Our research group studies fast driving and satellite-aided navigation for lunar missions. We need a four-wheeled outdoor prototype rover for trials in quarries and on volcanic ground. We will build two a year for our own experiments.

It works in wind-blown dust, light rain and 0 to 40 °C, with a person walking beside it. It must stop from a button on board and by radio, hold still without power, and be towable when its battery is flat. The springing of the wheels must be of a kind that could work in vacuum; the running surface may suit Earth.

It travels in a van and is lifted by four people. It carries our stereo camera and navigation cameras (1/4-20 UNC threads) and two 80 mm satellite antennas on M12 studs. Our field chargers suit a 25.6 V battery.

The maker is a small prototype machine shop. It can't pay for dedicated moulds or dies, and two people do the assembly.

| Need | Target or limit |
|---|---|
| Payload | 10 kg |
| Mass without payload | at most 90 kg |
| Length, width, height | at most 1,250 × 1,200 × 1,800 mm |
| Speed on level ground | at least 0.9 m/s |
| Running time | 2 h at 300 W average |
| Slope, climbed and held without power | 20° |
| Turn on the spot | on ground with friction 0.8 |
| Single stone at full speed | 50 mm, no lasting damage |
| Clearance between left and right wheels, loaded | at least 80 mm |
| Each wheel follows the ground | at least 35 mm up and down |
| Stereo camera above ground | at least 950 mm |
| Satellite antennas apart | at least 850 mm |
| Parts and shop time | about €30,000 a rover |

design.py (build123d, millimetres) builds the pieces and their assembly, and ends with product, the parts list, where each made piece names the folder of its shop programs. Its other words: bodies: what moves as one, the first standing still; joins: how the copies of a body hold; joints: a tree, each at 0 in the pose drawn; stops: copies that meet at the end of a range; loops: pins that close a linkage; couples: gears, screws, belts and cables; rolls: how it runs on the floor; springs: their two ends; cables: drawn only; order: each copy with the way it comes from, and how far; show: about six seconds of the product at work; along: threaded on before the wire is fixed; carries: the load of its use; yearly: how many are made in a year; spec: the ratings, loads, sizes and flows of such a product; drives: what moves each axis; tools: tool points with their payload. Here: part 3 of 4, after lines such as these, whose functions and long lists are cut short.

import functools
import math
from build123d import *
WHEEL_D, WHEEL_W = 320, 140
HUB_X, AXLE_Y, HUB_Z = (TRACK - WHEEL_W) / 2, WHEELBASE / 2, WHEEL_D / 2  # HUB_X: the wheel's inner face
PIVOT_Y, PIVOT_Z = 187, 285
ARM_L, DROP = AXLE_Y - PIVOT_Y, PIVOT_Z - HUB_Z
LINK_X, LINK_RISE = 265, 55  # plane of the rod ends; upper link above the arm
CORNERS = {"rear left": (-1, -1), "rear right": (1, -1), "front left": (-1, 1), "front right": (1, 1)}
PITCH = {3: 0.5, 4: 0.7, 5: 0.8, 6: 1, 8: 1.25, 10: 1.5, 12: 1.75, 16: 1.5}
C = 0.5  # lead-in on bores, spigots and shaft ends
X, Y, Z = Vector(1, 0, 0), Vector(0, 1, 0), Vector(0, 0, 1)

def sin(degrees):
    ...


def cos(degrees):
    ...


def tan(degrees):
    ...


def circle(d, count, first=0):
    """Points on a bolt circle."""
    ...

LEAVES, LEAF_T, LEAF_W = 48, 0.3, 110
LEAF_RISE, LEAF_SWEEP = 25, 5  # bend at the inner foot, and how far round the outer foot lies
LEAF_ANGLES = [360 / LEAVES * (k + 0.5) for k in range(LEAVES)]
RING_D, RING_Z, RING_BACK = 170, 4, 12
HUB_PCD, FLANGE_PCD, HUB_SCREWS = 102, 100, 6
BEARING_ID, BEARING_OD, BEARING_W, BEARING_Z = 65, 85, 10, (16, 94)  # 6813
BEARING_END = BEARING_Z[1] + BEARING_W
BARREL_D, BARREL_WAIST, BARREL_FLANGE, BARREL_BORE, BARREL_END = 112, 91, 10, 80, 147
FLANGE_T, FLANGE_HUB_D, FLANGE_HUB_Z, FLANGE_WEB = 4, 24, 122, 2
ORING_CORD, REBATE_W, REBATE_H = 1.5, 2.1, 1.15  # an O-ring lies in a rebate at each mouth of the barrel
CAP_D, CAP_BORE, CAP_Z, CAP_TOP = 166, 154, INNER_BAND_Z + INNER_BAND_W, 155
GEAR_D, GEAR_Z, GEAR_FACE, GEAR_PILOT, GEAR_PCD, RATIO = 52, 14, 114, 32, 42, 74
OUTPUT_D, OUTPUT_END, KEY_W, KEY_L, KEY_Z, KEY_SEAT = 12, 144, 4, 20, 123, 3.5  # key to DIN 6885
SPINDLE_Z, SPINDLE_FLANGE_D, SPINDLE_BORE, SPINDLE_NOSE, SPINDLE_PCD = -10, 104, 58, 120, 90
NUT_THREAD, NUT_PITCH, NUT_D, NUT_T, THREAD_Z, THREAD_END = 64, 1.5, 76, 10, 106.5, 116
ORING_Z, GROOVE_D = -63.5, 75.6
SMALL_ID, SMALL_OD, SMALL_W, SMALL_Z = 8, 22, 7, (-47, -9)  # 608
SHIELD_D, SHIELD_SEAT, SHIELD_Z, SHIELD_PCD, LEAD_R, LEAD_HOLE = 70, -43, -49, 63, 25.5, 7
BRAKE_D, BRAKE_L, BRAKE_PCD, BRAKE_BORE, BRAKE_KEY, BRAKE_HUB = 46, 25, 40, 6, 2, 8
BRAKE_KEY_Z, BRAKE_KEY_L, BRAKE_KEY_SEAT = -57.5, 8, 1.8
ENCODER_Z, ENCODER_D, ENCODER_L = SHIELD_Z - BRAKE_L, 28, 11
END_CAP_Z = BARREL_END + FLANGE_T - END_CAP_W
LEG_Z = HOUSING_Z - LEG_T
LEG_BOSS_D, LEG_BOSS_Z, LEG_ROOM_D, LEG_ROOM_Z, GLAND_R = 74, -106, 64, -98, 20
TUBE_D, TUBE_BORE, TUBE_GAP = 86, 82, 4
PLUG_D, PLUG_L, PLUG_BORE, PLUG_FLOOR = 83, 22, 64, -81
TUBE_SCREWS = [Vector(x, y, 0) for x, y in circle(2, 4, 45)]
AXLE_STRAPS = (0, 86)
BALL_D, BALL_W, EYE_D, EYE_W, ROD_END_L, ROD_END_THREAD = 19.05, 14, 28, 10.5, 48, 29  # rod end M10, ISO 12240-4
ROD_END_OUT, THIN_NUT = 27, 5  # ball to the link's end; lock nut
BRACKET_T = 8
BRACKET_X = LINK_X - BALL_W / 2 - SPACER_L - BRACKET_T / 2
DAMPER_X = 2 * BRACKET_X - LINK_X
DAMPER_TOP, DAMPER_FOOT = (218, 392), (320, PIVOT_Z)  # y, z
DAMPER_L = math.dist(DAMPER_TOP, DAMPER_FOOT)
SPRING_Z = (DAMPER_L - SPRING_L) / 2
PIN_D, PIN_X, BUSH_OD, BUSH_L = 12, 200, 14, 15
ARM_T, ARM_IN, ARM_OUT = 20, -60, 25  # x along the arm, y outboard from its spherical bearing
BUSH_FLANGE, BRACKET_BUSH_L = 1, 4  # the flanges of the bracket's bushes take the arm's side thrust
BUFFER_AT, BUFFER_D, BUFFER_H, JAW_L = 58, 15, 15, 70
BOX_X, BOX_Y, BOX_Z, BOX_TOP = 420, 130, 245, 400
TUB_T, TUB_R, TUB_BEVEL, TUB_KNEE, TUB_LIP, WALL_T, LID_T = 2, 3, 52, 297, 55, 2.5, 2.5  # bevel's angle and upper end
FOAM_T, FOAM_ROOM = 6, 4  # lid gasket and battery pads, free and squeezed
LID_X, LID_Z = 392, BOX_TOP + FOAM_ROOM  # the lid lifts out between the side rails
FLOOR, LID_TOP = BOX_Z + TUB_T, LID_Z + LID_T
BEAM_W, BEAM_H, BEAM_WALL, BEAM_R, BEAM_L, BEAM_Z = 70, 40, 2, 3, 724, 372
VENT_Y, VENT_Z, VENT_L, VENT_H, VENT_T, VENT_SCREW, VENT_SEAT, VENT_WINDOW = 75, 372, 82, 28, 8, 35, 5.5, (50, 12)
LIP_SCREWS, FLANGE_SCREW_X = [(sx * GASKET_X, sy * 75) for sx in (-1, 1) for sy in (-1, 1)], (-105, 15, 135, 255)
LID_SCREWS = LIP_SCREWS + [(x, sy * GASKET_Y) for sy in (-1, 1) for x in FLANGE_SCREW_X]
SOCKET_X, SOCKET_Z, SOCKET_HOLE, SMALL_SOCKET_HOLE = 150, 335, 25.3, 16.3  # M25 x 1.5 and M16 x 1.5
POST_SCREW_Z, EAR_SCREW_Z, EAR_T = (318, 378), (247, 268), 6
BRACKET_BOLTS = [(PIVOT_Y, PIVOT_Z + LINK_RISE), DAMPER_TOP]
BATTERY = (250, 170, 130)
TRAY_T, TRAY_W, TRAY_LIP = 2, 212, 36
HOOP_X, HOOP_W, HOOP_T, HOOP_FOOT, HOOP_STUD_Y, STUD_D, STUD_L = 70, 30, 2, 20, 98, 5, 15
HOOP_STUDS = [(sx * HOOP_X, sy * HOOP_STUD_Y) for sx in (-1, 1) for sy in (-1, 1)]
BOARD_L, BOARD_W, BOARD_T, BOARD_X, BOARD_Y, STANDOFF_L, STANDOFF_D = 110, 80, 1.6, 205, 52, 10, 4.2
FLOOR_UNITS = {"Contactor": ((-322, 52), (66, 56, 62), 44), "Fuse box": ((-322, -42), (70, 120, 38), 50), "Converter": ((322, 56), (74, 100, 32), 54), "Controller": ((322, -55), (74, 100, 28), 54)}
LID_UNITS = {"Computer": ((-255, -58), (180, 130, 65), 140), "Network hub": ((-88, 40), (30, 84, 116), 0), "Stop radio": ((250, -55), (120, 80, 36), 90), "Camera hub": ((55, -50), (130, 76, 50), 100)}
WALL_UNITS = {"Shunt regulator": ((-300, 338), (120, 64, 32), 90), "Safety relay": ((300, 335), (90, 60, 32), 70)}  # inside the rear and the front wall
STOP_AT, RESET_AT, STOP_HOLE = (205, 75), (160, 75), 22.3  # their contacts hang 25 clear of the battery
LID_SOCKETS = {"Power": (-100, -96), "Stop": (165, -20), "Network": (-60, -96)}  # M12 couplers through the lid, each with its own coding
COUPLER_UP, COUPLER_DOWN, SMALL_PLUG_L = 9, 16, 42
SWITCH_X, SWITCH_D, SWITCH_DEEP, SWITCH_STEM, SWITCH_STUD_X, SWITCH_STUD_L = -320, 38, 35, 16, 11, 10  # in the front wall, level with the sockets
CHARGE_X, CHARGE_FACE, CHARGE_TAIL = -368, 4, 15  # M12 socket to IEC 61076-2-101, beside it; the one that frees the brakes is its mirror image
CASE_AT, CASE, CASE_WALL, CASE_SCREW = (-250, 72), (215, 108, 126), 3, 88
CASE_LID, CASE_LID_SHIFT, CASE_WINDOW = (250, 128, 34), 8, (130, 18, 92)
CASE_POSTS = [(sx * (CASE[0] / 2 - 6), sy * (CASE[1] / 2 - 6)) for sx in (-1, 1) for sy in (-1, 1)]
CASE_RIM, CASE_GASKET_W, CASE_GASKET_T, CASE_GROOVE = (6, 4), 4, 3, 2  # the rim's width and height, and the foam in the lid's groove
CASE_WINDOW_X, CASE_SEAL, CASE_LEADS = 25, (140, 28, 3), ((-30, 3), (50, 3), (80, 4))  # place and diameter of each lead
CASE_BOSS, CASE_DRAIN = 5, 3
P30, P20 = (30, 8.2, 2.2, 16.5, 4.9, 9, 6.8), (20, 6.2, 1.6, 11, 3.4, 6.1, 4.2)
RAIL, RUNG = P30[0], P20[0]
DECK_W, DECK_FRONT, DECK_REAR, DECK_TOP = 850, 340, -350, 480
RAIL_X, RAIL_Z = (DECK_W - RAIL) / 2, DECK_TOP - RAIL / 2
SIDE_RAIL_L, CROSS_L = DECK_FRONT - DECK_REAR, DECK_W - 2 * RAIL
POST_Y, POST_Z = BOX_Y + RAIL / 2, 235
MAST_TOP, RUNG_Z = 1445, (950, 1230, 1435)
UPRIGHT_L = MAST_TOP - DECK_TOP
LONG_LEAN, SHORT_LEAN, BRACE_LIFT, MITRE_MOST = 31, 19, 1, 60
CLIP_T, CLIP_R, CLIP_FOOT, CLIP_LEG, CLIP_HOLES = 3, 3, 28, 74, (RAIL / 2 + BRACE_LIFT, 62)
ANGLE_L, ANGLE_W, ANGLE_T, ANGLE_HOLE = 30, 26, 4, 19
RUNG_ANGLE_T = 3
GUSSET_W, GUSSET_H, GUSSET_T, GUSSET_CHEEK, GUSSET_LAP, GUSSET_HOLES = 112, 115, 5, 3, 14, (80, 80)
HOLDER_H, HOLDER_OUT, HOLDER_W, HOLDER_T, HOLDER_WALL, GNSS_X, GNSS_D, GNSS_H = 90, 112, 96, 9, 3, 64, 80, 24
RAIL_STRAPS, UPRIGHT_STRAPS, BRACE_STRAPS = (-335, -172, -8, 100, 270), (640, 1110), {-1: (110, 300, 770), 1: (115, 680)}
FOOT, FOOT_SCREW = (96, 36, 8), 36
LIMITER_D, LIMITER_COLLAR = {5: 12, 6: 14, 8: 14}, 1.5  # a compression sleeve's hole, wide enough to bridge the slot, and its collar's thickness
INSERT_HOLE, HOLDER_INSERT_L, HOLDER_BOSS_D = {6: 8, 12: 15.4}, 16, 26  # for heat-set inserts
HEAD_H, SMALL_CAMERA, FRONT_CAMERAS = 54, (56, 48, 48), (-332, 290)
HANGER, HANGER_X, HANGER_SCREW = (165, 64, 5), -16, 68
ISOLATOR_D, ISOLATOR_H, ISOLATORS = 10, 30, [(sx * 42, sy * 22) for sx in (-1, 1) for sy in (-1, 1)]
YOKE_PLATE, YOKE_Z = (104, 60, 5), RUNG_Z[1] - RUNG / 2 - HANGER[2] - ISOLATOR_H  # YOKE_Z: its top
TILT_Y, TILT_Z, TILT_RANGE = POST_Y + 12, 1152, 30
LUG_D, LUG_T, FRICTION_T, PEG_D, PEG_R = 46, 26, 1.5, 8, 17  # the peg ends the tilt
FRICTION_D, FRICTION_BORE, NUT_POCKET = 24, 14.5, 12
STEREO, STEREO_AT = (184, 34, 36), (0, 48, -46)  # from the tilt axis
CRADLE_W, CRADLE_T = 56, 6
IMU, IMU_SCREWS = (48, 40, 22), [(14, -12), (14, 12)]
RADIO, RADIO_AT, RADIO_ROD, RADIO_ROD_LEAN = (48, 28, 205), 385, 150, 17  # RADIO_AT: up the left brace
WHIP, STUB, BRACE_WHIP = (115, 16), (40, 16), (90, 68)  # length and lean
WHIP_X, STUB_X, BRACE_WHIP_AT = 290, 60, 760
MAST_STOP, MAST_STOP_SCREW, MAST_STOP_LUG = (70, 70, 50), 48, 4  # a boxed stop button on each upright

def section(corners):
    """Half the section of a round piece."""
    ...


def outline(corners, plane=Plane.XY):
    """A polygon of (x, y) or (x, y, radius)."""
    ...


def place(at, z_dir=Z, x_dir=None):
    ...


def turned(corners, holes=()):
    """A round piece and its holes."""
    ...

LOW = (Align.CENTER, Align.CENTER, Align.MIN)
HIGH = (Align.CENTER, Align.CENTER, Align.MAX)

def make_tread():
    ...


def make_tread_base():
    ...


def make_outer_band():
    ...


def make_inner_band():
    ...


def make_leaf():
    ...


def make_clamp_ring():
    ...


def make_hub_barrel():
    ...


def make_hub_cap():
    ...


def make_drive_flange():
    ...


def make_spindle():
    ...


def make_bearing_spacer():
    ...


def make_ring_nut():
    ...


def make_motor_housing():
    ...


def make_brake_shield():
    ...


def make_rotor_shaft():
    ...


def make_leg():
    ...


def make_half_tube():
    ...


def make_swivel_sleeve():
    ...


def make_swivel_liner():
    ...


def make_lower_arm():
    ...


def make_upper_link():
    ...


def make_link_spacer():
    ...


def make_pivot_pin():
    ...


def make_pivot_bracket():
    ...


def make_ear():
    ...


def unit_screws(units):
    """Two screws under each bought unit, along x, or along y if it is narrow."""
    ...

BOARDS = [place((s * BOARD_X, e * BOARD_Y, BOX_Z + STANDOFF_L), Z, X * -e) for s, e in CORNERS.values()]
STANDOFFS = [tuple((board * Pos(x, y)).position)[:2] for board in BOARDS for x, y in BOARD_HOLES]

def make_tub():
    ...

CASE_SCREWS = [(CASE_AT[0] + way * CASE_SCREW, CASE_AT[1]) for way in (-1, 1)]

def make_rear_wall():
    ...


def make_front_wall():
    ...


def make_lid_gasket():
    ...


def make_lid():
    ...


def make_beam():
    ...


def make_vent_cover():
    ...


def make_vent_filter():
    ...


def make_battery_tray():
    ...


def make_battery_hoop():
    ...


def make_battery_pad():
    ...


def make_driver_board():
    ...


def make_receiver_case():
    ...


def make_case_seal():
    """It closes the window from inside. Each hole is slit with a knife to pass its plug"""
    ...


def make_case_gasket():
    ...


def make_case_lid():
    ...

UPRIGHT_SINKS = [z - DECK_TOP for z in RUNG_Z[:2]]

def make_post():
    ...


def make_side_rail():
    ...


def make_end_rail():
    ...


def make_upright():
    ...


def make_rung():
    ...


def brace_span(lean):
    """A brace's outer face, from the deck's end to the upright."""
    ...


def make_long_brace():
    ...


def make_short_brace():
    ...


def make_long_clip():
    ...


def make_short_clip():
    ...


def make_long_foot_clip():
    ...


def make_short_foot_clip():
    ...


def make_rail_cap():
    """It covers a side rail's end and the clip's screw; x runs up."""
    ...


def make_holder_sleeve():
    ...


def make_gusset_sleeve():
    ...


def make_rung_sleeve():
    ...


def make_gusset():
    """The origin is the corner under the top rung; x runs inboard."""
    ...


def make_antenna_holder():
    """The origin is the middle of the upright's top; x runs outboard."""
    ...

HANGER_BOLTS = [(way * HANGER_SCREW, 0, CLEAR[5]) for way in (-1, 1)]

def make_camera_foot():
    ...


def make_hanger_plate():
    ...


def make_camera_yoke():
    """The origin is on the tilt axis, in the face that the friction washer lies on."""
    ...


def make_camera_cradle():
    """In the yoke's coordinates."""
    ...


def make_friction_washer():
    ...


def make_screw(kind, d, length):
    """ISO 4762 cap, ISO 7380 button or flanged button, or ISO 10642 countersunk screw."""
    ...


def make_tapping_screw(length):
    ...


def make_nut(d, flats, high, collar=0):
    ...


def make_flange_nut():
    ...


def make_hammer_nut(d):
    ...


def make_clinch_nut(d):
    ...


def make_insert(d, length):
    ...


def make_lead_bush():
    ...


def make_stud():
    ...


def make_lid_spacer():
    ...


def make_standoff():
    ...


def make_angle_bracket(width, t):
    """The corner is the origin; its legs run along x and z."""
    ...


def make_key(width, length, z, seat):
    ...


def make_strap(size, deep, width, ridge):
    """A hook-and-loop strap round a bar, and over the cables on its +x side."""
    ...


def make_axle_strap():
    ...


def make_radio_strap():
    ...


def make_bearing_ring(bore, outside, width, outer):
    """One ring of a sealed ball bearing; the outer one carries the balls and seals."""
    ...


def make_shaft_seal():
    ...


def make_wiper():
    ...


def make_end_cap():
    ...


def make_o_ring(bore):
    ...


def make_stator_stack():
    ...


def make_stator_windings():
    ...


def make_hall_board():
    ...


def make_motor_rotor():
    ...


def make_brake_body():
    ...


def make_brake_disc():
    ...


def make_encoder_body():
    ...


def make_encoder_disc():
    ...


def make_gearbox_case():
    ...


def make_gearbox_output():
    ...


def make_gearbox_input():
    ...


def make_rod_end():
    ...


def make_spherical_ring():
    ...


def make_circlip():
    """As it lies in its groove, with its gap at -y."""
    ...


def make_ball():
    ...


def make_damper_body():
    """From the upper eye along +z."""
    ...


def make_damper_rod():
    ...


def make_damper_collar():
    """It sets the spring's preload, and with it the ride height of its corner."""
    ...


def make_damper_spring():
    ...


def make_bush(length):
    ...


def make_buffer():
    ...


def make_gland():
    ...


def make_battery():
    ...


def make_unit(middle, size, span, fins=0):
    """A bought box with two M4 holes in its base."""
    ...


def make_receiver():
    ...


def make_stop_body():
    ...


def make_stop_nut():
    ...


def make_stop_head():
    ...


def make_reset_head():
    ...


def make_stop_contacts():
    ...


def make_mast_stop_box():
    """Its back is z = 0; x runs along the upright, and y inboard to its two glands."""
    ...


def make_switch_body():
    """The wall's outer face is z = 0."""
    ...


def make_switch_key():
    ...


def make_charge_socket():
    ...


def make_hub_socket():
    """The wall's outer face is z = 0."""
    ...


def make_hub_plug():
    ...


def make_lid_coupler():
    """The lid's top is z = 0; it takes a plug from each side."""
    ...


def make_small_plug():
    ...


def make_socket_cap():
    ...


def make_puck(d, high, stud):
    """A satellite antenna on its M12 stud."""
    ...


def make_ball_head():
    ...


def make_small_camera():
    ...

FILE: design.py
def make_stereo_camera():
    with BuildPart() as camera:
        with BuildSketch(Plane.XZ):
            RectangleRounded(STEREO[0], STEREO[2], 9)
        extrude(amount=STEREO[1] / 2, both=True)
        with Locations(*[place((x, STEREO[1] / 2, 0), Y) for x in (-60, 60)]):
            Cylinder(11, 2, align=HIGH, mode=Mode.SUBTRACT)
        with Locations((0, 0, -STEREO[2] / 2)):
            Cylinder(3.175, 8, align=LOW, mode=Mode.SUBTRACT)  # 1/4-20 UNC
    return camera.part


def make_knob(d, high, stud, length):
    """A fluted knob with its stud along -z."""
    with BuildPart() as knob:
        revolve(section([(0, -length), (stud, -length, C), (stud, 0), (0.5 * d, 0), (0.5 * d, 0.4 * high), (d, 0.4 * high), (d, high, 1.5), (0, high)]), Axis.Z)
        with PolarLocations(0.6 * d, 7):
            Cylinder(0.17 * d, high, align=LOW, mode=Mode.SUBTRACT)
    return knob.part


def make_isolator():
    return turned([(0, 6), (4, 6), (4, 0), (ISOLATOR_D, 0), (ISOLATOR_D, 8), (7, ISOLATOR_H / 2), (ISOLATOR_D, ISOLATOR_H - 8), (ISOLATOR_D, ISOLATOR_H), (4, ISOLATOR_H), (4, ISOLATOR_H + HANGER[2]), (0, ISOLATOR_H + HANGER[2])])


def make_inertial_unit():
    with BuildPart() as unit:
        Box(*IMU, align=LOW)
        fillet(unit.edges().filter_by(Axis.Z), 12)
        with Locations(*IMU_SCREWS):
            Cylinder(2, 7, align=LOW, mode=Mode.SUBTRACT)
    return unit.part


def make_access_point():
    """It lies on the brace along z, with its back on x = 0."""
    width, deep, length = RADIO
    with BuildPart() as radio:
        extrude(outline([(0, -width / 2, 2), (deep, -width / 2, 6), (deep, width / 2, 6), (0, width / 2, 2)]), length)
        chamfer(radio.edges().group_by(Axis.Z)[0], 1.5)
        for y in (-14, 14):
            with Locations((deep / 2, y, length + 4)):
                Sphere(7.5)
                with Locations(Rot(0, RADIO_ROD_LEAN, 0)):
                    Cone(6.5, 5.5, RADIO_ROD, align=LOW)
    return radio.part


def make_whip(length, lean):
    """A rod antenna on a knuckle, with an M5 stud."""
    with BuildPart() as whip:
        revolve(section([(0, -5), (5, -5, 0.4), (5, 0), (13, 0), (13, 8), (0, 8)]), Axis.Z)
        with Locations((0, 0, 10)):
            Sphere(6)
            with Locations(Rot(0, -lean, 0)):
                Cone(5, 3.5, length, align=LOW)
    return whip.part


# ================================================================ where the copies lie; fours run in the order of CORNERS
SIDES = (-1, 1)
QUARTERS = list(CORNERS.values())
FLIP = Rot(180, 0, 0)


def each(frames, *local):
    return [frame * at for frame in frames for at in local]


def round_of(d, count, z, first=0, turn=Rot()):
    return [Pos(x, y, z) * turn for x, y in circle(d, count, first)]


def across(s, e, x, y, z, way=1):
    """On a bolt line of a corner, pointing outboard or inboard."""
    return place((s * x, e * y, z), X * s * way, Z)


def edgewise(s, e, x, t):
    """A plate drawn in (y, z), whose middle lies at x."""
    return place((s * x - e * t / 2, 0, 0), X * e, Y * e)


def damper_frame(s, e):
    way = Vector(0, e * (DAMPER_FOOT[0] - DAMPER_TOP[0]), DAMPER_FOOT[1] - DAMPER_TOP[1])
    return place((s * DAMPER_X, e * DAMPER_TOP[0], DAMPER_TOP[1]), way, X.cross(way))


def brace_frame(s, e, lean):
    """Its outer face starts just over the deck's end."""
    out = Vector(0, e * cos(lean), sin(lean))
    return place(Vector(s * RAIL_X, DECK_FRONT if e > 0 else DECK_REAR, DECK_TOP + BRACE_LIFT) - out * RUNG / 2, (0, -e * sin(lean), cos(lean)), out)


def clip_frames(s, e, lean):
    """A brace's lower clip, round the deck's end, and its upper one on the upright."""
    top = DECK_TOP + BRACE_LIFT + brace_span(lean) * cos(lean) + CLIP_T * tan(lean / 2)
    return place((s * RAIL_X, (DECK_FRONT if e > 0 else DECK_REAR) + e * CLIP_T, DECK_TOP + BRACE_LIFT), Y * -e, Z), place((s * RAIL_X, POST_Y + e * RAIL / 2, top), Y * e, -Z)


HUBS = [place((s * HUB_X, e * AXLE_Y, HUB_Z), X * s, Z) for s, e in QUARTERS]
TUBES = each(HUBS, place((DROP, 0, LEG_Z), -Z, X))
SLEEVES = [place((0, e * AXLE_Y, PIVOT_Z), X * -e, -Z) for e in SIDES]
ARMS = [place((s * LINK_X, e * PIVOT_Y, PIVOT_Z), Z * -e * s, Y * e) for s, e in QUARTERS]
ARM_ENDS = each(ARMS, Pos(ARM_L, 0, 0))
LINK_ENDS = [place((s * LINK_X, e * y, PIVOT_Z + LINK_RISE), Y * e * way, Z) for s, e in QUARTERS for y, way in ((PIVOT_Y, -1), (AXLE_Y, 1))]
LOCK_NUT = Pos(0, 0, -ROD_END_OUT)
DAMPERS = [damper_frame(s, e) for s, e in QUARTERS]
EARS = [edgewise(s, e, (DECK_W + EAR_T) / 2, EAR_T) for s, e in QUARTERS]
VENTS = [place((s * BOX_X, e * VENT_Y, VENT_Z), X * s, Y) for s, e in QUARTERS]
HUB_SOCKETS = [place((s * SOCKET_X, e * BOX_Y, SOCKET_Z), Y * e, X) for s, e in QUARTERS]
WALL_FRAMES = [place((0, e * BOX_Y, 0), Y * -e, X * e) for e in SIDES]
SWITCH, CHARGE, RELEASE = (place((x, BOX_Y, SOCKET_Z), Y, X) for x in (SWITCH_X, CHARGE_X, -CHARGE_X))
COUPLERS = {name: Pos(x, y, LID_TOP) for name, (x, y) in LID_SOCKETS.items()}
CASE_FRAME = Pos(*CASE_AT, LID_TOP)
CASE_TOP = CASE_FRAME * Pos(0, 0, CASE[2])
STOP, RESET = Pos(*STOP_AT, LID_TOP), Pos(*RESET_AT, LID_TOP)
UPRIGHTS = [place((s * RAIL_X, POST_Y, DECK_TOP), Z, X * s) for s in SIDES]
MAST_TIPS = each(UPRIGHTS, Pos(0, 0, UPRIGHT_L))
MAST_STOPS = [place((s * RAIL_X, POST_Y + RAIL / 2, RUNG_Z[1]), Y, Z * -s) for s in SIDES]
GUSSETS = [place((s * CROSS_L / 2, POST_Y, RUNG_Z[2] - RUNG / 2), Z, X * -s) for s in SIDES]
END_RAILS = (DECK_REAR + RAIL / 2, DECK_FRONT - RAIL / 2)
ANGLES = [place((s * CROSS_L / 2, END_RAILS[e > 0] - e * RAIL / 2, RAIL_Z), Y * -e, X * -s) for s, e in QUARTERS]
ANGLES += [place((s * RAIL_X, POST_Y + e * RAIL / 2, DECK_TOP), Z, Y * e) for s, e in QUARTERS]
ANGLES += [place((s * RAIL_X, e * (POST_Y + RAIL / 2), DECK_TOP - RAIL), -Z, Y * e) for s, e in QUARTERS]
RUNG_ANGLES = [place((s * CROSS_L / 2, POST_Y, z + RUNG / 2), Z, X * -s) for z in RUNG_Z[:2] for s in SIDES]
LEANS = {-1: LONG_LEAN, 1: SHORT_LEAN}
BRACES = [brace_frame(s, e, LEANS[e]) for s, e in QUARTERS]
LOWER_CLIPS, UPPER_CLIPS = zip(*[clip_frames(s, e, LEANS[e]) for s, e in QUARTERS])
CLIP_LEGS = [Pos(0, 0, CLIP_T) * Rot(0, -LEANS[e], 0) * Pos(CLIP_HOLES[1], 0, 0) for s, e in QUARTERS]
FOOT_FRAME = Pos(HANGER_X, POST_Y, MAST_TOP)
BALL_HEADS = [FOOT_FRAME * Pos(0, 0, FOOT[2]), *[Pos(x, END_RAILS[1], DECK_TOP) for x in FRONT_CAMERAS]]
TILT = Pos(0, TILT_Y, TILT_Z)
TILT_AXIS = TILT * place((0, 0, 0), X, Y)
RADIO_FRAME = BRACES[0] * Pos(RUNG / 2, 0, RADIO_AT)

# Seats on a profile's face, over a slot that runs along x: each takes a hammer nut
SEATS = {
    "Ear": [place((s * DECK_W / 2, e * POST_Y, z), X * s, Z) for s, e in QUARTERS for z in EAR_SCREW_Z],
    "Angle": each(ANGLES, Pos(ANGLE_HOLE, 0, 0), place((0, 0, ANGLE_HOLE), X, Z)),
    "Gusset": each(GUSSETS, place((0, 0, -GUSSET_HOLES[0]), X, Z)),
    "Upright angle": each(RUNG_ANGLES, place((0, 0, ANGLE_HOLE), X, Z)),
    "Clip": each(UPPER_CLIPS, Pos(-CLIP_HOLES[0], 0, 0)),
    "Camera": BALL_HEADS[1:],
    "Mast stop": each(MAST_STOPS, Pos(-MAST_STOP_SCREW, 0), Pos(MAST_STOP_SCREW, 0)),
    "Brace": [seat for low, high, leg in zip(LOWER_CLIPS, UPPER_CLIPS, CLIP_LEGS) for seat in (low * leg * FLIP, high * leg * Pos(0, 0, -CLIP_T))],
    "Rung": each(GUSSETS, Pos(GUSSET_HOLES[1], 0, 0) * FLIP),
    "Rung angle": each(RUNG_ANGLES, Pos(ANGLE_HOLE, 0, 0)),
    "Foot": each([FOOT_FRAME], Pos(-FOOT_SCREW, 0), Pos(FOOT_SCREW, 0)),
    "Hanger": [Pos(HANGER_X + x, POST_Y, RUNG_Z[1] - RUNG / 2) * FLIP for x, _, _ in HANGER_BOLTS],
    "Antenna": [Pos(WHIP_X, POST_Y, RUNG_Z[1] + RUNG / 2), place((STUB_X, POST_Y, RUNG_Z[0] + RUNG / 2), Z, -X), BRACES[1] * place((RUNG / 2, 0, BRACE_WHIP_AT), X, -Z)],
}
LARGE_SEATS = ("Ear", "Angle", "Gusset", "Upright angle", "Clip", "Camera", "Mast stop")
CLAMPED = {"Ear": EAR_T, "Angle": ANGLE_T, "Gusset": GUSSET_T + LIMITER_COLLAR, "Clip": CLIP_T, "Brace": CLIP_T, "Rung": GUSSET_T + LIMITER_COLLAR,
           "Foot": GUSSET_T + LIMITER_COLLAR, "Hanger": HANGER[2], "Upright angle": RUNG_ANGLE_T, "Rung angle": RUNG_ANGLE_T, "Mast stop": MAST_STOP_LUG}

PLACES = {
    # wheels and hubs
    **dict.fromkeys(["Tread", "Inner band", "Clamp ring", "Hub barrel", "Hub cap", "Drive flange", "Spindle", "Bearing spacer", "Ring nut", "Hub seal", "Motor housing", "Brake shield",
                     "Rotor shaft", "Leg", "Motor stator", "Motor windings", "Motor sensor board", "Motor rotor", "Brake body", "Brake disc", "Brake key", "Encoder body", "Encoder disc",
                     "Gearbox case", "Gearbox input", "Gearbox output", "Output key"], HUBS),
    "Spring leaf": each(HUBS, *[Rot(0, 0, angle) * Pos(0, 0, (WHEEL_W - LEAF_W) / 2) for angle in LEAF_ANGLES]),
    "Tread base": each(HUBS, Rot(0, 0, 90)),  # no two seams lie together
    "Outer band": each(HUBS, Rot(0, 0, 180 - LEAF_SWEEP)),  # its seam lies between two leaves
    **dict.fromkeys(["Wheel bearing inner ring", "Wheel bearing outer ring"], each(HUBS, *[Pos(0, 0, z) for z in BEARING_Z])),
    **dict.fromkeys(["Motor bearing inner ring", "Motor bearing outer ring"], each(HUBS, *[Pos(0, 0, z) for z in SMALL_Z])),
    "O-ring": each(HUBS, Pos(0, 0, ORING_Z)),
    "Inboard barrel O-ring": each(HUBS, Pos(0, 0, RING_BACK + REBATE_H / 2)),
    "Outboard barrel O-ring": each(HUBS, Pos(0, 0, BARREL_END - REBATE_H / 2)),
    "Flange end cap": each(HUBS, Pos(0, 0, END_CAP_Z)),
    "Ring screw, thread lock": each(HUBS, *round_of(HUB_PCD, HUB_SCREWS, 0, turn=FLIP)),
    "Cap screw, thread lock": each(HUBS, *round_of(HUB_PCD, HUB_SCREWS, CAP_TOP)),
    "Flange screw, thread lock": each(HUBS, *round_of(FLANGE_PCD, HUB_SCREWS, BARREL_END + FLANGE_T, 30)),
    "Spindle screw, thread lock": each(HUBS, *round_of(SPINDLE_PCD, 6, LEG_Z, 30, FLIP)),
    "Gearbox screw, thread lock": each(HUBS, *round_of(GEAR_PCD, 4, SPINDLE_NOSE, 45)),
    "Shield screw, thread lock": each(HUBS, *round_of(SHIELD_PCD, 3, SHIELD_Z, 30, FLIP)),
    "Lead bush": each(HUBS, Pos(LEAD_R, 0)),
    "Brake screw, thread lock": each(HUBS, *round_of(BRAKE_PCD, 3, ENCODER_Z - 1.5, 60, FLIP)),
    "Leg gland": each(HUBS, Pos(GLAND_R, 0, LEG_BOSS_Z) * FLIP),
    # axles and suspension
    "Half tube": TUBES,
    "Tube screw, thread lock": each(TUBES, *[place(Vector(0, 0, PLUG_L / 2) + way * (TUBE_D - 0.05) / 2, way, Z) for way in TUBE_SCREWS]),
    "Swivel sleeve": SLEEVES,
    "Swivel liner": SLEEVES,
    "Swivel wiper": SLEEVES,
    "Axle strap": each(SLEEVES, *[Pos(0, 0, z) for z in AXLE_STRAPS]),
    "Lower arm": ARMS,
    "Arm bush": each(ARMS, place((0, ARM_OUT, 0), Y), place((0, ARM_IN, 0), -Y)),
    "Bracket bush": [across(s, e, BRACKET_X + way * BRACKET_T / 2, PIVOT_Y, PIVOT_Z, way) for s, e in QUARTERS for way in SIDES],
    "Buffer": [place((s * BRACKET_X, e * (PIVOT_Y + BUFFER_AT), PIVOT_Z + way * ARM_T / 2), Z * way) for s, e in QUARTERS for way in SIDES],
    "Pivot pin": [across(s, e, PIN_X, PIVOT_Y, PIVOT_Z) for s, e in QUARTERS],
    "Pin screw, thread lock": [across(s, e, DECK_W / 2 + EAR_T, PIVOT_Y, PIVOT_Z) for s, e in QUARTERS],
    "Arm bearing": ARM_ENDS,
    "Arm bearing ball": ARM_ENDS,
    "Arm circlip": each(ARM_ENDS, place((0, EYE_W / 2, 0), Y, Z)),
    "Upper link": each(LINK_ENDS[::2], LOCK_NUT * FLIP),
    "Link rod end": LINK_ENDS,
    "Link rod end ball": LINK_ENDS,
    "Link lock nut": each(LINK_ENDS, LOCK_NUT),
    "Axle bolt, thread lock": [across(s, e, LINK_X + BALL_W / 2, AXLE_Y, z) for s, e in QUARTERS for z in (PIVOT_Z, PIVOT_Z + LINK_RISE)],
    "Link bolt": [across(s, e, LINK_X + BALL_W / 2, *BRACKET_BOLTS[0]) for s, e in QUARTERS],
    "Damper bolt, thread lock": [across(s, e, DAMPER_X - BALL_W / 2, *at, -1) for s, e in QUARTERS for at in (DAMPER_TOP, DAMPER_FOOT)],
    "Bracket nut": [across(s, e, BRACKET_X + way * BRACKET_T / 2, *at, way) for s, e in QUARTERS for at, way in zip(BRACKET_BOLTS, SIDES)],
    "Link spacer": [across(s, e, BRACKET_X + way * BRACKET_T / 2, *at, way) for s, e in QUARTERS
                    for at, way in ((BRACKET_BOLTS[0], 1), (DAMPER_TOP, -1), (DAMPER_FOOT, -1), ((AXLE_Y, PIVOT_Z), 1), ((AXLE_Y, PIVOT_Z + LINK_RISE), 1))],
    "Damper body": DAMPERS,
    "Damper rod": DAMPERS,
    "Damper collar": DAMPERS,
    "Damper spring": each(DAMPERS, Pos(0, 0, SPRING_Z)),
    "Damper ball": each(DAMPERS, Pos(0, 0, 0), Pos(0, 0, DAMPER_L)),
    # chassis and electrics
    "Tub": [Pos(0, 0, 0)],
    "Rear wall": WALL_FRAMES[:1],
    "Front wall": WALL_FRAMES[1:],
    "Beam": [Pos(0, e * (BOX_Y + BEAM_W / 2), BEAM_Z + BEAM_H / 2) for e in SIDES],
    "Pivot bracket": [edgewise(s, e, BRACKET_X, BRACKET_T) for s, e in QUARTERS],
    "Ear": EARS,
    "Lid": [Pos(0, 0, LID_Z)],
    "Lid gasket": [Pos(0, 0, LID_Z - FOAM_T)],
    "Lid spacer": [Pos(x, y, BOX_TOP) for x, y in LID_SCREWS],
    "Clinch nut": [Pos(x, y, BOX_TOP - (TUB_T if (x, y) in LIP_SCREWS else WALL_T)) * FLIP for x, y in LID_SCREWS],
    "Lid screw, thread lock": [Pos(x, y, LID_TOP) for x, y in LID_SCREWS],
    "Vent cover": VENTS,
    "Vent filter": VENTS,
    "Vent screw": each(VENTS, *[Pos(way * VENT_SCREW, 0, VENT_SEAT) for way in SIDES]),
    "Vent nut": each(VENTS, *[Pos(way * VENT_SCREW, 0, -TUB_T) * FLIP for way in SIDES]),
    "Post nut": [place((s * RAIL_X, e * (BOX_Y - WALL_T), z), Y * -e) for s, e in QUARTERS for z in POST_SCREW_Z],
    "Post screw, thread lock": [place((s * RAIL_X, e * (BOX_Y + RAIL - P30[5]), z), Y * e) for s, e in QUARTERS for z in POST_SCREW_Z],
    **dict.fromkeys(["Hub socket", "Hub socket nut", "Hub plug"], HUB_SOCKETS),
    **{f"{name} coupler": [at] for name, at in COUPLERS.items()},
    **{f"{name} plug": [at * Pos(0, 0, COUPLER_UP), at * Pos(0, 0, -COUPLER_DOWN) * FLIP] for name, at in COUPLERS.items()},
    "Gland nut": each([CHARGE, RELEASE, *COUPLERS.values()], Pos(0, 0, -WALL_T) * FLIP),
    **dict.fromkeys(["Main switch body", "Main switch nut", "Main switch key"], [SWITCH]),
    "Charge socket": [CHARGE],
    "Brake release socket": [RELEASE],
    "Socket cap": each([CHARGE, RELEASE], Pos(0, 0, CHARGE_FACE)),
    "Battery tray": [Pos(0, 0, FLOOR)],
    "Battery": [Pos(0, 0, FLOOR + TRAY_T)],
    "Battery hoop": [place((way * HOOP_X, 0, FLOOR + TRAY_T), Z, Y) for way in SIDES],
    "Battery pad": [place((way * HOOP_X, 0, FLOOR + TRAY_T + BATTERY[2] + FOAM_ROOM), -Z, Y) for way in SIDES]
                   + [place((way * (BATTERY[0] / 2 + FOAM_ROOM), 0, FLOOR + TRAY_LIP - HOOP_W / 2), X * -way, Y) for way in SIDES],
    "Hoop stud": [Pos(x, y, BOX_Z) for x, y in HOOP_STUDS],
    "Hoop nut": [Pos(x, y, FLOOR + TRAY_T + HOOP_T) for x, y in HOOP_STUDS],
    "Standoff": [Pos(x, y, BOX_Z) for x, y in STANDOFFS],
    "Driver board": BOARDS,
    "Board screw, thread lock": [Pos(x, y, BOX_Z + STANDOFF_L + BOARD_T) for x, y in STANDOFFS],
    **{name: [Pos(*middle, FLOOR)] for name, (middle, _, _) in FLOOR_UNITS.items()},
    **{name: [Pos(*middle, LID_TOP)] for name, (middle, _, _) in LID_UNITS.items()},
    **{name: [wall * Pos(*middle, WALL_T)] for wall, (name, (middle, _, _)) in zip(WALL_FRAMES, WALL_UNITS.items())},
    "Wall screw, thread lock": [wall * Pos(*at) * FLIP for wall, name in zip(WALL_FRAMES, WALL_UNITS) for at in unit_screws({name: WALL_UNITS[name]})],
    "Floor screw, thread lock": [Pos(x, y, BOX_Z) * FLIP for x, y in unit_screws(FLOOR_UNITS)],
    "Unit screw, thread lock": [Pos(x, y, LID_Z) * FLIP for x, y in unit_screws(LID_UNITS)],
    **dict.fromkeys(["Stop button body", "Stop button head", "Stop button contacts"], [STOP]),
    "Stop button nut": [STOP * Pos(0, 0, -LID_T) * FLIP],
    **dict.fromkeys(["Reset button body", "Reset button head", "Reset button contacts"], [RESET]),
    "Reset button nut": [RESET * Pos(0, 0, -LID_T) * FLIP],
    "Receiver case": [CASE_FRAME],
    "Case seal": [CASE_FRAME * place((CASE_WINDOW_X, CASE_WALL - CASE[1] / 2, CASE_WINDOW[2]), Y, X)],
    "Case gasket": [CASE_TOP * Pos(0, 0, CASE_GROOVE - CASE_GASKET_T)],
    "Satellite receiver": [CASE_FRAME * Pos(0, 0, CASE_WALL + CASE_BOSS)],
    "Case screw, thread lock": [Pos(x, y, LID_Z) * FLIP for x, y in CASE_SCREWS],
    "Case lid": [CASE_TOP],
    "Case lid screw": [CASE_TOP * Pos(x, y, 4) for x, y in CASE_POSTS],
    "Case antenna": [CASE_TOP * Pos(CASE_LID_SHIFT + 20, 0, CASE_LID[2])],
    "Case antenna nut": [CASE_TOP * Pos(CASE_LID_SHIFT + 20, 0, CASE_LID[2] - 4) * FLIP],
    # deck and mast
    "Post": [place((s * RAIL_X, e * POST_Y, POST_Z), Z, Y * e) for s, e in QUARTERS],
    "Side rail": [place((s * RAIL_X, DECK_REAR, RAIL_Z), Y, Z) for s in SIDES],
    "End rail": [place((-CROSS_L / 2, y, RAIL_Z), X, Z) for y in END_RAILS],
    "Upright": UPRIGHTS,
    "Rung": [place((-CROSS_L / 2, POST_Y, z), X, Z) for z in RUNG_Z],
    "Long brace": BRACES[:2],
    "Short brace": BRACES[2:],
    "Long clip": UPPER_CLIPS[:2],
    "Short clip": UPPER_CLIPS[2:],
    "Long foot clip": LOWER_CLIPS[:2],
    "Short foot clip": LOWER_CLIPS[2:],
    "Rail cap": [place((s * RAIL_X, DECK_FRONT if e > 0 else DECK_REAR, RAIL_Z), Y * e, Z) for s, e in QUARTERS],
    "Angle bracket": ANGLES,
    "Rung bracket": RUNG_ANGLES,
    "Gusset": GUSSETS,
    "Antenna holder": MAST_TIPS,
    "Holder insert": each(MAST_TIPS, Pos(GNSS_X, 0, HOLDER_T)),
    "Satellite antenna": each(MAST_TIPS, Pos(GNSS_X, 0, HOLDER_T)),
    "Holder sleeve": each(MAST_TIPS, Pos(0, 0, HOLDER_T)),
    "Gusset sleeve": each(SEATS["Gusset"], Pos(0, 0, GUSSET_T)),
    "Rung sleeve": each(SEATS["Rung"] + SEATS["Foot"], Pos(0, 0, GUSSET_T)),
    "Holder screw, thread lock": each(MAST_TIPS, Pos(0, 0, HOLDER_T + LIMITER_COLLAR)),
    "Post core screw, thread lock": [Pos(s * RAIL_X, e * POST_Y, DECK_TOP - P30[5]) for s, e in QUARTERS],
    "Rung core screw, thread lock": each(UPRIGHTS, *[place((RAIL / 2 - P30[5], 0, z), X) for z in UPRIGHT_SINKS]),
    "Rail core screw, thread lock": each(LOWER_CLIPS, Pos(-CLIP_HOLES[0], 0, 0) * FLIP),
    "Large hammer nut": [seat * Pos(0, 0, -P30[2]) for name in LARGE_SEATS for seat in SEATS[name]],
    "Small hammer nut": [seat * Pos(0, 0, -P20[2]) for name in SEATS if name not in LARGE_SEATS for seat in SEATS[name]],
    **{f"{name} screw, thread lock": each(SEATS[name], Pos(0, 0, t)) for name, t in CLAMPED.items()},

    "Rail strap": [place((x, END_RAILS[0], RAIL_Z), X, Z) for x in RAIL_STRAPS] + [place((-RAIL_X, POST_Y, z), Z, -Y) for z in UPRIGHT_STRAPS],
    "Brace strap": [BRACES[s > 0] * Pos(0, 0, z) * Rot(0, 0, 90 * s) for s in SIDES for z in BRACE_STRAPS[s]],
    # sensors
    "Camera foot": [FOOT_FRAME],
    "Foot insert": BALL_HEADS[:1],
    "Ball head": BALL_HEADS,
    "Small camera": each(BALL_HEADS, Pos(0, 0, HEAD_H)),
    "Hanger plate": [Pos(HANGER_X, POST_Y, YOKE_Z + ISOLATOR_H)],
    "Isolator": [Pos(x, POST_Y + y, YOKE_Z) for x, y in ISOLATORS],
    "Yoke screw, thread lock": [Pos(x, POST_Y + y, YOKE_Z - YOKE_PLATE[2]) * FLIP for x, y in IMU_SCREWS + ISOLATORS],
    "Inertial sensor": [Pos(0, POST_Y, YOKE_Z)],
    "Camera yoke": [TILT],
    "Camera cradle": [TILT],
    "Friction washer": [TILT_AXIS],
    "Tilt knob": [TILT_AXIS * Pos(0, 0, FRICTION_T + LUG_T)],
    "Tilt nut": [TILT_AXIS * Pos(0, 0, NUT_POCKET - LUG_T) * FLIP],
    "Stereo camera": [TILT * Pos(*STEREO_AT)],
    "Camera screw": [TILT * Pos(*STEREO_AT) * Pos(0, 0, -STEREO[2] / 2 - CRADLE_T) * FLIP],
    "Access point": [RADIO_FRAME],
    "Access point strap": [BRACES[0] * Pos(0, 0, RADIO_AT + 75)],
    "Whip antenna": SEATS["Antenna"][:1],
    "Stub antenna": SEATS["Antenna"][1:2],
    "Brace antenna": SEATS["Antenna"][2:],
    "Mast stop box": MAST_STOPS,
    "Mast stop head": each(MAST_STOPS, Pos(0, 0, MAST_STOP[2])),
}


def copies(piece, name):
    return [at * piece for at in PLACES[name]]


if __name__ == "__main__":
    assembly = Compound(children=[
        *copies(make_tub(), "Tub"),  # Tub
        *copies(make_rear_wall(), "Rear wall"),  # Rear wall
        *copies(make_front_wall(), "Front wall"),  # Front wall
        *copies(make_beam(), "Beam"),  # Beam
        *copies(make_pivot_bracket(), "Pivot bracket"),  # Pivot bracket
        *copies(make_ear(), "Ear"),  # Ear
        *copies(make_lid(), "Lid"),  # Lid
        *copies(make_lid_gasket(), "Lid gasket"),  # Lid gasket
        *copies(make_lid_spacer(), "Lid spacer"),  # Lid spacer
        *copies(make_tread(), "Tread"),  # Tread
        *copies(make_tread_base(), "Tread base"),  # Tread base
        *copies(make_outer_band(), "Outer band"),  # Outer band
        *copies(make_inner_band(), "Inner band"),  # Inner band
        *copies(make_leaf(), "Spring leaf"),  # Spring leaf
        *copies(make_clamp_ring(), "Clamp ring"),  # Clamp ring
        *copies(make_hub_barrel(), "Hub barrel"),  # Hub barrel
        *copies(make_hub_cap(), "Hub cap"),  # Hub cap
        *copies(make_drive_flange(), "Drive flange"),  # Drive flange
        *copies(make_spindle(), "Spindle"),  # Spindle
        *copies(make_bearing_spacer(), "Bearing spacer"),  # Bearing spacer
        *copies(make_ring_nut(), "Ring nut"),  # Ring nut
        *copies(make_shaft_seal(), "Hub seal"),  # Hub seal
        *copies(make_motor_housing(), "Motor housing"),  # Motor housing
        *copies(make_brake_shield(), "Brake shield"),  # Brake shield
        *copies(make_rotor_shaft(), "Rotor shaft"),  # Rotor shaft
        *copies(make_leg(), "Leg"),  # Leg
        *copies(make_stator_stack(), "Motor stator"),  # Motor stator
        *copies(make_stator_windings(), "Motor windings"),  # Motor windings
        *copies(make_hall_board(), "Motor sensor board"),  # Motor sensor board
        *copies(make_motor_rotor(), "Motor rotor"),  # Motor rotor
        *copies(make_brake_body(), "Brake body"),  # Brake body
        *copies(make_brake_disc(), "Brake disc"),  # Brake disc
        *copies(make_key(BRAKE_KEY, BRAKE_KEY_L, BRAKE_KEY_Z, BRAKE_KEY_SEAT), "Brake key"),  # Brake key
        *copies(make_encoder_body(), "Encoder body"),  # Encoder body
        *copies(make_encoder_disc(), "Encoder disc"),  # Encoder disc
        *copies(make_gearbox_case(), "Gearbox case"),  # Gearbox case
        *copies(make_gearbox_input(), "Gearbox input"),  # Gearbox input
        *copies(make_gearbox_output(), "Gearbox output"),  # Gearbox output
        *copies(make_key(KEY_W, KEY_L, KEY_Z, KEY_SEAT), "Output key"),  # Output key
        *copies(make_bearing_ring(BEARING_ID, BEARING_OD, BEARING_W, False), "Wheel bearing inner ring"),  # Wheel bearing inner ring
        *copies(make_bearing_ring(BEARING_ID, BEARING_OD, BEARING_W, True), "Wheel bearing outer ring"),  # Wheel bearing outer ring
        *copies(make_bearing_ring(SMALL_ID, SMALL_OD, SMALL_W, False), "Motor bearing inner ring"),  # Motor bearing inner ring
        *copies(make_bearing_ring(SMALL_ID, SMALL_OD, SMALL_W, True), "Motor bearing outer ring"),  # Motor bearing outer ring
        *copies(make_o_ring(GROOVE_D), "O-ring"),  # O-ring
        *copies(make_o_ring(BEARING_OD), "Inboard barrel O-ring"),  # Inboard barrel O-ring
        *copies(make_o_ring(BARREL_BORE), "Outboard barrel O-ring"),  # Outboard barrel O-ring
        *copies(make_end_cap(), "Flange end cap"),  # Flange end cap
        *copies(make_screw("sunk", 4, 20), "Ring screw, thread lock"),  # Ring screw, thread lock
        *copies(make_screw("sunk", 4, 16), "Cap screw, thread lock"),  # Cap screw, thread lock
        *copies(make_screw("sunk", 4, 12), "Flange screw, thread lock"),  # Flange screw, thread lock
        *copies(make_screw("cap", 6, 90), "Spindle screw, thread lock"),  # Spindle screw, thread lock
        *copies(make_screw("cap", 5, 14), "Gearbox screw, thread lock"),  # Gearbox screw, thread lock
        *copies(make_screw("cap", 3, 12), "Shield screw, thread lock"),  # Shield screw, thread lock
        *copies(make_lead_bush(), "Lead bush"),  # Lead bush
        *copies(make_screw("cap", 3, 35), "Brake screw, thread lock"),  # Brake screw, thread lock
        *copies(make_gland(), "Leg gland"),  # Leg gland
        *copies(make_half_tube(), "Half tube"),  # Half tube
        *copies(make_screw("button", 6, 12), "Tube screw, thread lock"),  # Tube screw, thread lock
        *copies(make_swivel_sleeve(), "Swivel sleeve"),  # Swivel sleeve
        *copies(make_swivel_liner(), "Swivel liner"),  # Swivel liner
        *copies(make_wiper(), "Swivel wiper"),  # Swivel wiper
        *copies(make_axle_strap(), "Axle strap"),  # Axle strap
        *copies(make_lower_arm(), "Lower arm"),  # Lower arm
        *copies(make_bush(BUSH_L), "Arm bush"),  # Arm bush
        *copies(make_bush(BRACKET_BUSH_L), "Bracket bush"),  # Bracket bush
        *copies(make_buffer(), "Buffer"),  # Buffer
        *copies(make_pivot_pin(), "Pivot pin"),  # Pivot pin
        *copies(make_screw("flanged", 6, 16), "Pin screw, thread lock"),  # Pin screw, thread lock
        *copies(make_spherical_ring(), "Arm bearing"),  # Arm bearing
        *copies(make_ball(), "Arm bearing ball"),  # Arm bearing ball
        *copies(make_circlip(), "Arm circlip"),  # Arm circlip
        *copies(make_upper_link(), "Upper link"),  # Upper link
        *copies(make_rod_end(), "Link rod end"),  # Link rod end
        *copies(make_ball(), "Link rod end ball"),  # Link rod end ball
        *copies(make_nut(10, 16, THIN_NUT), "Link lock nut"),  # Link lock nut
        *copies(make_screw("cap", 10, 50), "Axle bolt, thread lock"),  # Axle bolt, thread lock
        *copies(make_screw("cap", 10, 50), "Link bolt"),  # Link bolt
        *copies(make_screw("cap", 10, 50), "Damper bolt, thread lock"),  # Damper bolt, thread lock
        *copies(make_flange_nut(), "Bracket nut"),  # Bracket nut
        *copies(make_link_spacer(), "Link spacer"),  # Link spacer
        *copies(make_damper_body(), "Damper body"),  # Damper body
        *copies(make_damper_rod(), "Damper rod"),  # Damper rod
        *copies(make_damper_collar(), "Damper collar"),  # Damper collar
        *copies(make_damper_spring(), "Damper spring"),  # Damper spring
        *copies(make_ball(), "Damper ball"),  # Damper ball
        *copies(make_clinch_nut(5), "Clinch nut"),  # Clinch nut
        *copies(make_clinch_nut(6), "Post nut"),  # Post nut
        *copies(make_clinch_nut(3), "Vent nut"),  # Vent nut
        *copies(make_screw("button", 5, 12), "Lid screw, thread lock"),  # Lid screw, thread lock
        *copies(make_vent_cover(), "Vent cover"),  # Vent cover
        *copies(make_vent_filter(), "Vent filter"),  # Vent filter
        *copies(make_screw("button", 3, 10), "Vent screw"),  # Vent screw
        *copies(make_hub_socket(), "Hub socket"),  # Hub socket
        *copies(make_nut(25, 30, 5), "Hub socket nut"),  # Hub socket nut
        *copies(make_hub_plug(), "Hub plug"),  # Hub plug
        *copies(make_lid_coupler(), "Power coupler"),  # Power coupler
        *copies(make_lid_coupler(), "Stop coupler"),  # Stop coupler
        *copies(make_lid_coupler(), "Network coupler"),  # Network coupler
        *copies(make_small_plug(), "Power plug"),  # Power plug
        *copies(make_small_plug(), "Stop plug"),  # Stop plug
        *copies(make_small_plug(), "Network plug"),  # Network plug
        *copies(make_nut(16, 19, 2.8), "Gland nut"),  # Gland nut
        *copies(make_switch_body(), "Main switch body"),  # Main switch body
        *copies(make_nut(22, 27, 5), "Main switch nut"),  # Main switch nut
        *copies(make_switch_key(), "Main switch key"),  # Main switch key
        *copies(make_charge_socket(), "Charge socket"),  # Charge socket
        *copies(make_charge_socket(), "Brake release socket"),  # Brake release socket
        *copies(make_socket_cap(), "Socket cap"),  # Socket cap
        *copies(make_battery_tray(), "Battery tray"),  # Battery tray
        *copies(make_battery(), "Battery"),  # Battery
        *copies(make_battery_hoop(), "Battery hoop"),  # Battery hoop
        *copies(make_battery_pad(), "Battery pad"),  # Battery pad
        *copies(make_stud(), "Hoop stud"),  # Hoop stud
        *copies(make_nut(5, 8, 4.7, 1.5), "Hoop nut"),  # Hoop nut
        *copies(make_standoff(), "Standoff"),  # Standoff
        *copies(make_driver_board(), "Driver board"),  # Driver board
        *copies(make_screw("button", 3, 10), "Board screw, thread lock"),  # Board screw, thread lock
        *copies(make_unit(*FLOOR_UNITS["Contactor"]), "Contactor"),  # Contactor
        *copies(make_unit(*FLOOR_UNITS["Fuse box"]), "Fuse box"),  # Fuse box
        *copies(make_unit(*FLOOR_UNITS["Converter"], fins=7), "Converter"),  # Converter
        *copies(make_unit(*FLOOR_UNITS["Controller"]), "Controller"),  # Controller
        *copies(make_unit(*WALL_UNITS["Shunt regulator"], fins=11), "Shunt regulator"),  # Shunt regulator
        *copies(make_unit(*WALL_UNITS["Safety relay"]), "Safety relay"),  # Safety relay
        *copies(make_unit(*LID_UNITS["Computer"], fins=16), "Computer"),  # Computer
        *copies(make_unit(*LID_UNITS["Network hub"]), "Network hub"),  # Network hub
        *copies(make_unit(*LID_UNITS["Stop radio"]), "Stop radio"),  # Stop radio
        *copies(make_unit(*LID_UNITS["Camera hub"]), "Camera hub"),  # Camera hub
        *copies(make_screw("button", 4, 10), "Floor screw, thread lock"),  # Floor screw, thread lock
        *copies(make_screw("button", 4, 10), "Wall screw, thread lock"),  # Wall screw, thread lock
        *copies(make_screw("button", 4, 10), "Unit screw, thread lock"),  # Unit screw, thread lock
        *copies(make_stop_body(), "Stop button body"),  # Stop button body
        *copies(make_stop_head(), "Stop button head"),  # Stop button head
        *copies(make_stop_contacts(), "Stop button contacts"),  # Stop button contacts
        *copies(make_stop_nut(), "Stop button nut"),  # Stop button nut
        *copies(make_stop_body(), "Reset button body"),  # Reset button body
        *copies(make_reset_head(), "Reset button head"),  # Reset button head
        *copies(make_stop_contacts(), "Reset button contacts"),  # Reset button contacts
        *copies(make_stop_nut(), "Reset button nut"),  # Reset button nut
        *copies(make_receiver_case(), "Receiver case"),  # Receiver case
        *copies(make_case_seal(), "Case seal"),  # Case seal
        *copies(make_case_gasket(), "Case gasket"),  # Case gasket
        *copies(make_receiver(), "Satellite receiver"),  # Satellite receiver
        *copies(make_screw("button", 4, 16), "Case screw, thread lock"),  # Case screw, thread lock
        *copies(make_case_lid(), "Case lid"),  # Case lid
        *copies(make_tapping_screw(13), "Case lid screw"),  # Case lid screw
        *copies(make_puck(56, 14, 10), "Case antenna"),  # Case antenna
        *copies(make_nut(12, 15, 2.8), "Case antenna nut"),  # Case antenna nut
        *copies(make_post(), "Post"),  # Post
        *copies(make_side_rail(), "Side rail"),  # Side rail
        *copies(make_end_rail(), "End rail"),  # End rail
        *copies(make_upright(), "Upright"),  # Upright
        *copies(make_rung(), "Rung"),  # Rung
        *copies(make_long_brace(), "Long brace"),  # Long brace
        *copies(make_short_brace(), "Short brace"),  # Short brace
        *copies(make_long_clip(), "Long clip"),  # Long clip
        *copies(make_short_clip(), "Short clip"),  # Short clip
        *copies(make_long_foot_clip(), "Long foot clip"),  # Long foot clip
        *copies(make_short_foot_clip(), "Short foot clip"),  # Short foot clip
        *copies(make_rail_cap(), "Rail cap"),  # Rail cap
        *copies(make_angle_bracket(ANGLE_W, ANGLE_T), "Angle bracket"),  # Angle bracket
        *copies(make_angle_bracket(RUNG, RUNG_ANGLE_T), "Rung bracket"),  # Rung bracket
        *copies(make_gusset(), "Gusset"),  # Gusset
        *copies(make_antenna_holder(), "Antenna holder"),  # Antenna holder
        *copies(make_insert(12, HOLDER_INSERT_L), "Holder insert"),  # Holder insert
        *copies(make_puck(GNSS_D, GNSS_H, HOLDER_INSERT_L), "Satellite antenna"),  # Satellite antenna
        *copies(make_holder_sleeve(), "Holder sleeve"),  # Holder sleeve
        *copies(make_gusset_sleeve(), "Gusset sleeve"),  # Gusset sleeve
        *copies(make_rung_sleeve(), "Rung sleeve"),  # Rung sleeve
        *copies(make_screw("button", 8, 25), "Holder screw, thread lock"),  # Holder screw, thread lock
        *copies(make_screw("cap", 8, 35), "Post core screw, thread lock"),  # Post core screw, thread lock
        *copies(make_screw("cap", 5, 35), "Rung core screw, thread lock"),  # Rung core screw, thread lock
        *copies(make_screw("button", 8, 20), "Rail core screw, thread lock"),  # Rail core screw, thread lock
        *copies(make_hammer_nut(6), "Large hammer nut"),  # Large hammer nut
        *copies(make_hammer_nut(5), "Small hammer nut"),  # Small hammer nut
        *copies(make_screw("cap", 6, 30), "Post screw, thread lock"),  # Post screw, thread lock
        *copies(make_screw("button", 6, 14), "Ear screw, thread lock"),  # Ear screw, thread lock
        *copies(make_screw("button", 6, 12), "Angle screw, thread lock"),  # Angle screw, thread lock
        *copies(make_screw("button", 6, 14), "Gusset screw, thread lock"),  # Gusset screw, thread lock
        *copies(make_screw("button", 6, 10), "Clip screw, thread lock"),  # Clip screw, thread lock
        *copies(make_screw("button", 6, 10), "Upright angle screw, thread lock"),  # Upright angle screw, thread lock
        *copies(make_screw("button", 5, 8), "Rung angle screw, thread lock"),  # Rung angle screw, thread lock
        *copies(make_screw("button", 5, 8), "Brace screw, thread lock"),  # Brace screw, thread lock
        *copies(make_screw("button", 5, 12), "Rung screw, thread lock"),  # Rung screw, thread lock
        *copies(make_screw("button", 5, 12), "Foot screw, thread lock"),  # Foot screw, thread lock
        *copies(make_screw("button", 5, 10), "Hanger screw, thread lock"),  # Hanger screw, thread lock
        *copies(make_strap(RAIL, 14, 16, 7), "Rail strap"),  # Rail strap
        *copies(make_strap(RUNG, 12, 16, 7), "Brace strap"),  # Brace strap
        *copies(make_camera_foot(), "Camera foot"),  # Camera foot
        *copies(make_insert(6, FOOT[2]), "Foot insert"),  # Foot insert
        *copies(make_ball_head(), "Ball head"),  # Ball head
        *copies(make_small_camera(), "Small camera"),  # Small camera
        *copies(make_hanger_plate(), "Hanger plate"),  # Hanger plate
        *copies(make_isolator(), "Isolator"),  # Isolator
        *copies(make_screw("button", 4, 10), "Yoke screw, thread lock"),  # Yoke screw, thread lock
        *copies(make_inertial_unit(), "Inertial sensor"),  # Inertial sensor
        *copies(make_camera_yoke(), "Camera yoke"),  # Camera yoke
        *copies(make_camera_cradle(), "Camera cradle"),  # Camera cradle
        *copies(make_friction_washer(), "Friction washer"),  # Friction washer
        *copies(make_knob(32, 20, 6, 50), "Tilt knob"),  # Tilt knob
        *copies(make_nut(6, 10, 5.2, 1.8), "Tilt nut"),  # Tilt nut
        *copies(make_stereo_camera(), "Stereo camera"),  # Stereo camera
        *copies(make_knob(20, 10, 6.35, 12), "Camera screw"),  # Camera screw
        *copies(make_access_point(), "Access point"),  # Access point
        *copies(make_radio_strap(), "Access point strap"),  # Access point strap
        *copies(make_whip(*WHIP), "Whip antenna"),  # Whip antenna
        *copies(make_whip(*STUB), "Stub antenna"),  # Stub antenna
        *copies(make_whip(*BRACE_WHIP), "Brace antenna"),  # Brace antenna
        *copies(make_mast_stop_box(), "Mast stop box"),  # Mast stop box
        *copies(make_stop_head(), "Mast stop head"),  # Mast stop head
        *copies(make_screw("button", 6, 12), "Mast stop screw, thread lock"),  # Mast stop screw, thread lock
    ])


# ================================================================ pieces
AL, AL7, AL5, AL_PROFILE = "aluminium 6061-T6", "aluminium 7075-T6", "aluminium 5052-H32", "aluminium 6063-T6"
STAINLESS, SPRING_STEEL, STEEL = "stainless steel 304", "stainless spring steel 301", "steel C45"


def thread(male, d, start, end, pitch=None):
    return {"male": male, "d": d, "pitch": pitch or PITCH[d], "from": list(start), "to": list(end)}


def axial(male, d, start, end, pitch=None):
    return thread(male, d, (0, 0, start), (0, 0, end), pitch)


def made(name, material, finish, **more):
    return {name: {"folder": name.lower().replace(" ", "_"), "material": material, "finish": finish, **more}}


def bought(what, material, parts, *threads):
    """A bought unit; parts: name, finish and grams of each. The threads are in the first."""
    return {name: {"bought": what, "material": material, "finish": finish, "grams": grams, **({"threads": list(threads)} if threads and k == 0 else {})} for k, (name, finish, grams) in enumerate(parts)}


def unit(name, what, finish, grams):
    _, size, span = {**FLOOR_UNITS, **LID_UNITS, **WALL_UNITS}[name]
    return bought(what, "aluminium", [(name, finish, grams)], *[thread(False, 4, (x, y, 0), (x, y, 9)) for x, y in unit_screws({name: ((0, 0), size, span)})])


BRIGHT, MATT, BLACK, TREAD_GREY = "polished aluminium", "aluminium", "black plastic", "#a3a19a rubber"
INCH = (6.35, 1.27)  # 1/4-20 UNC
MAIN_SWITCH = "battery isolator switch 32 V 100 A for a 22 mm hole, key that comes out when off, IP65"
HUB_SOCKET = "keyed circular panel socket, M25 thread, four contacts of 20 A and eight of 3 A, IP67"
RESET_BUTTON = "push button for a 22 mm hole, green, one NO contact 24 V 3 A, IP65"
CODINGS = {"Power": "L-coded, four contacts of 16 A", "Stop": "A-coded, eight contacts of 2 A", "Network": "D-coded, four contacts"}
PIECES = {
    **made("Tread", "rubber CR", TREAD_GREY), **made("Tread base", "rubber CR", "#77756f rubber"),
    **made("Outer band", SPRING_STEEL, "blackened steel", flexible=True),
    **made("Inner band", STAINLESS, "blackened steel"),
    **made("Spring leaf", SPRING_STEEL, "blackened steel", flexible=True),
    **made("Clamp ring", AL, MATT), **made("Hub barrel", AL, MATT), **made("Hub cap", AL, MATT), **made("Bearing spacer", AL, MATT), **made("Motor housing", AL, BRIGHT),
    **made("Spindle", AL7, MATT, threads=[axial(True, NUT_THREAD, THREAD_Z, THREAD_END, NUT_PITCH)]),
    **made("Ring nut", AL7, MATT, threads=[axial(False, NUT_THREAD, BEARING_END, BEARING_END + NUT_T, NUT_PITCH)]),  # set with thread lock
    **made("Drive flange", STEEL, "zinc steel"), **made("Brake shield", STEEL, "steel"), **made("Rotor shaft", STEEL, "steel"), **made("Pivot pin", "stainless steel 420", "stainless steel"),
    **made("Leg", AL, BRIGHT), **made("Half tube", AL, BRIGHT), **made("Swivel sleeve", AL, BRIGHT), **made("Swivel liner", "acetal (POM)", BLACK),
    **made("Lower arm", AL, MATT), **made("Upper link", AL, BRIGHT), **made("Link spacer", AL7, MATT),
    **made("Tub", AL5, MATT), **made("Rear wall", AL5, MATT), **made("Front wall", AL5, MATT), **made("Lid", AL5, MATT), **made("Beam", AL_PROFILE, MATT), **made("Pivot bracket", AL, MATT), **made("Ear", AL, MATT),
    **made("Battery tray", AL5, MATT), **made("Battery hoop", AL5, MATT), **made("Long clip", AL5, MATT), **made("Short clip", AL5, MATT), **made("Long foot clip", AL5, MATT), **made("Short foot clip", AL5, MATT),
    **made("Holder sleeve", AL, MATT), **made("Gusset sleeve", AL, MATT), **made("Rung sleeve", AL, MATT),
    **{name: entry for kind in ("Post", "Side rail", "End rail", "Upright", "Rung", "Long brace", "Short brace") for name, entry in made(kind, AL_PROFILE, MATT).items()},
    **{name: entry for kind in ("Vent cover", "Gusset", "Antenna holder", "Camera foot", "Camera yoke", "Camera cradle", "Rail cap") for name, entry in made(kind, "PA12", BLACK).items()},
    **made("Hanger plate", AL5, "black paint"), **made("Friction washer", "rubber NBR", "black rubber"),
    **made("Case seal", "rubber CR", "black rubber"),
    **made("Lid gasket", "foam", "black rubber"), **made("Case gasket", "foam", "black rubber"), **made("Vent filter", "foam", "black fabric"),  # soft closed-cell EPDM, and open-cell filter foam
    **made("Receiver case", "PA12", "#77747c plastic"), **made("Case lid", "PA12", "#c4161c plastic"), **made("Driver board", "FR4", "green"),
    **bought("frameless torque motor 50 x 14, bore 26, 0.42 N m, 24 V winding, Hall sensors", "laminated silicon steel",
             [("Motor stator", "steel", 69), ("Motor windings", "copper", 43), ("Motor sensor board", "green plastic", 2), ("Motor rotor", "nickel", 49)]),
    **bought("planetary gearbox 52 mm, three stages, 74:1, 75% efficient, 30 N m, 45 N m peak, shaft 12", "steel", [("Gearbox case", "blackened steel", 470), ("Gearbox output", "steel", 390), ("Gearbox input", "steel", 40)],
             *[thread(False, 5, (x, y, GEAR_FACE), (x, y, GEAR_FACE - 10)) for x, y in circle(GEAR_PCD, 4, 45)]),
    **bought("spring-applied holding brake 0.5 N m, 24 V 7 W, 46 across, keyed bore 6", "mild steel S235", [("Brake body", "zinc steel", 177), ("Brake disc", "blackened steel", 13)]),
    **bought("optical kit encoder, 1024 lines, 5 V, bore 6, metal case", "aluminium", [("Encoder body", "black paint", 13), ("Encoder disc", "steel", 3)]),
    **bought("thin section ball bearing 6813-2RS, 65 x 85 x 10, 12 kN", "bearing steel", [("Wheel bearing outer ring", "steel", 84), ("Wheel bearing inner ring", "steel", 44)]),
    **bought("rotary shaft seal 70 x 90 x 10, type A, nbr", "rubber NBR", [("Hub seal", "black rubber", 55)]),
    **bought("sealing end cap 75 x 7, steel cup in nbr, pressed in", "rubber NBR", [("Flange end cap", "black rubber", 35)]),
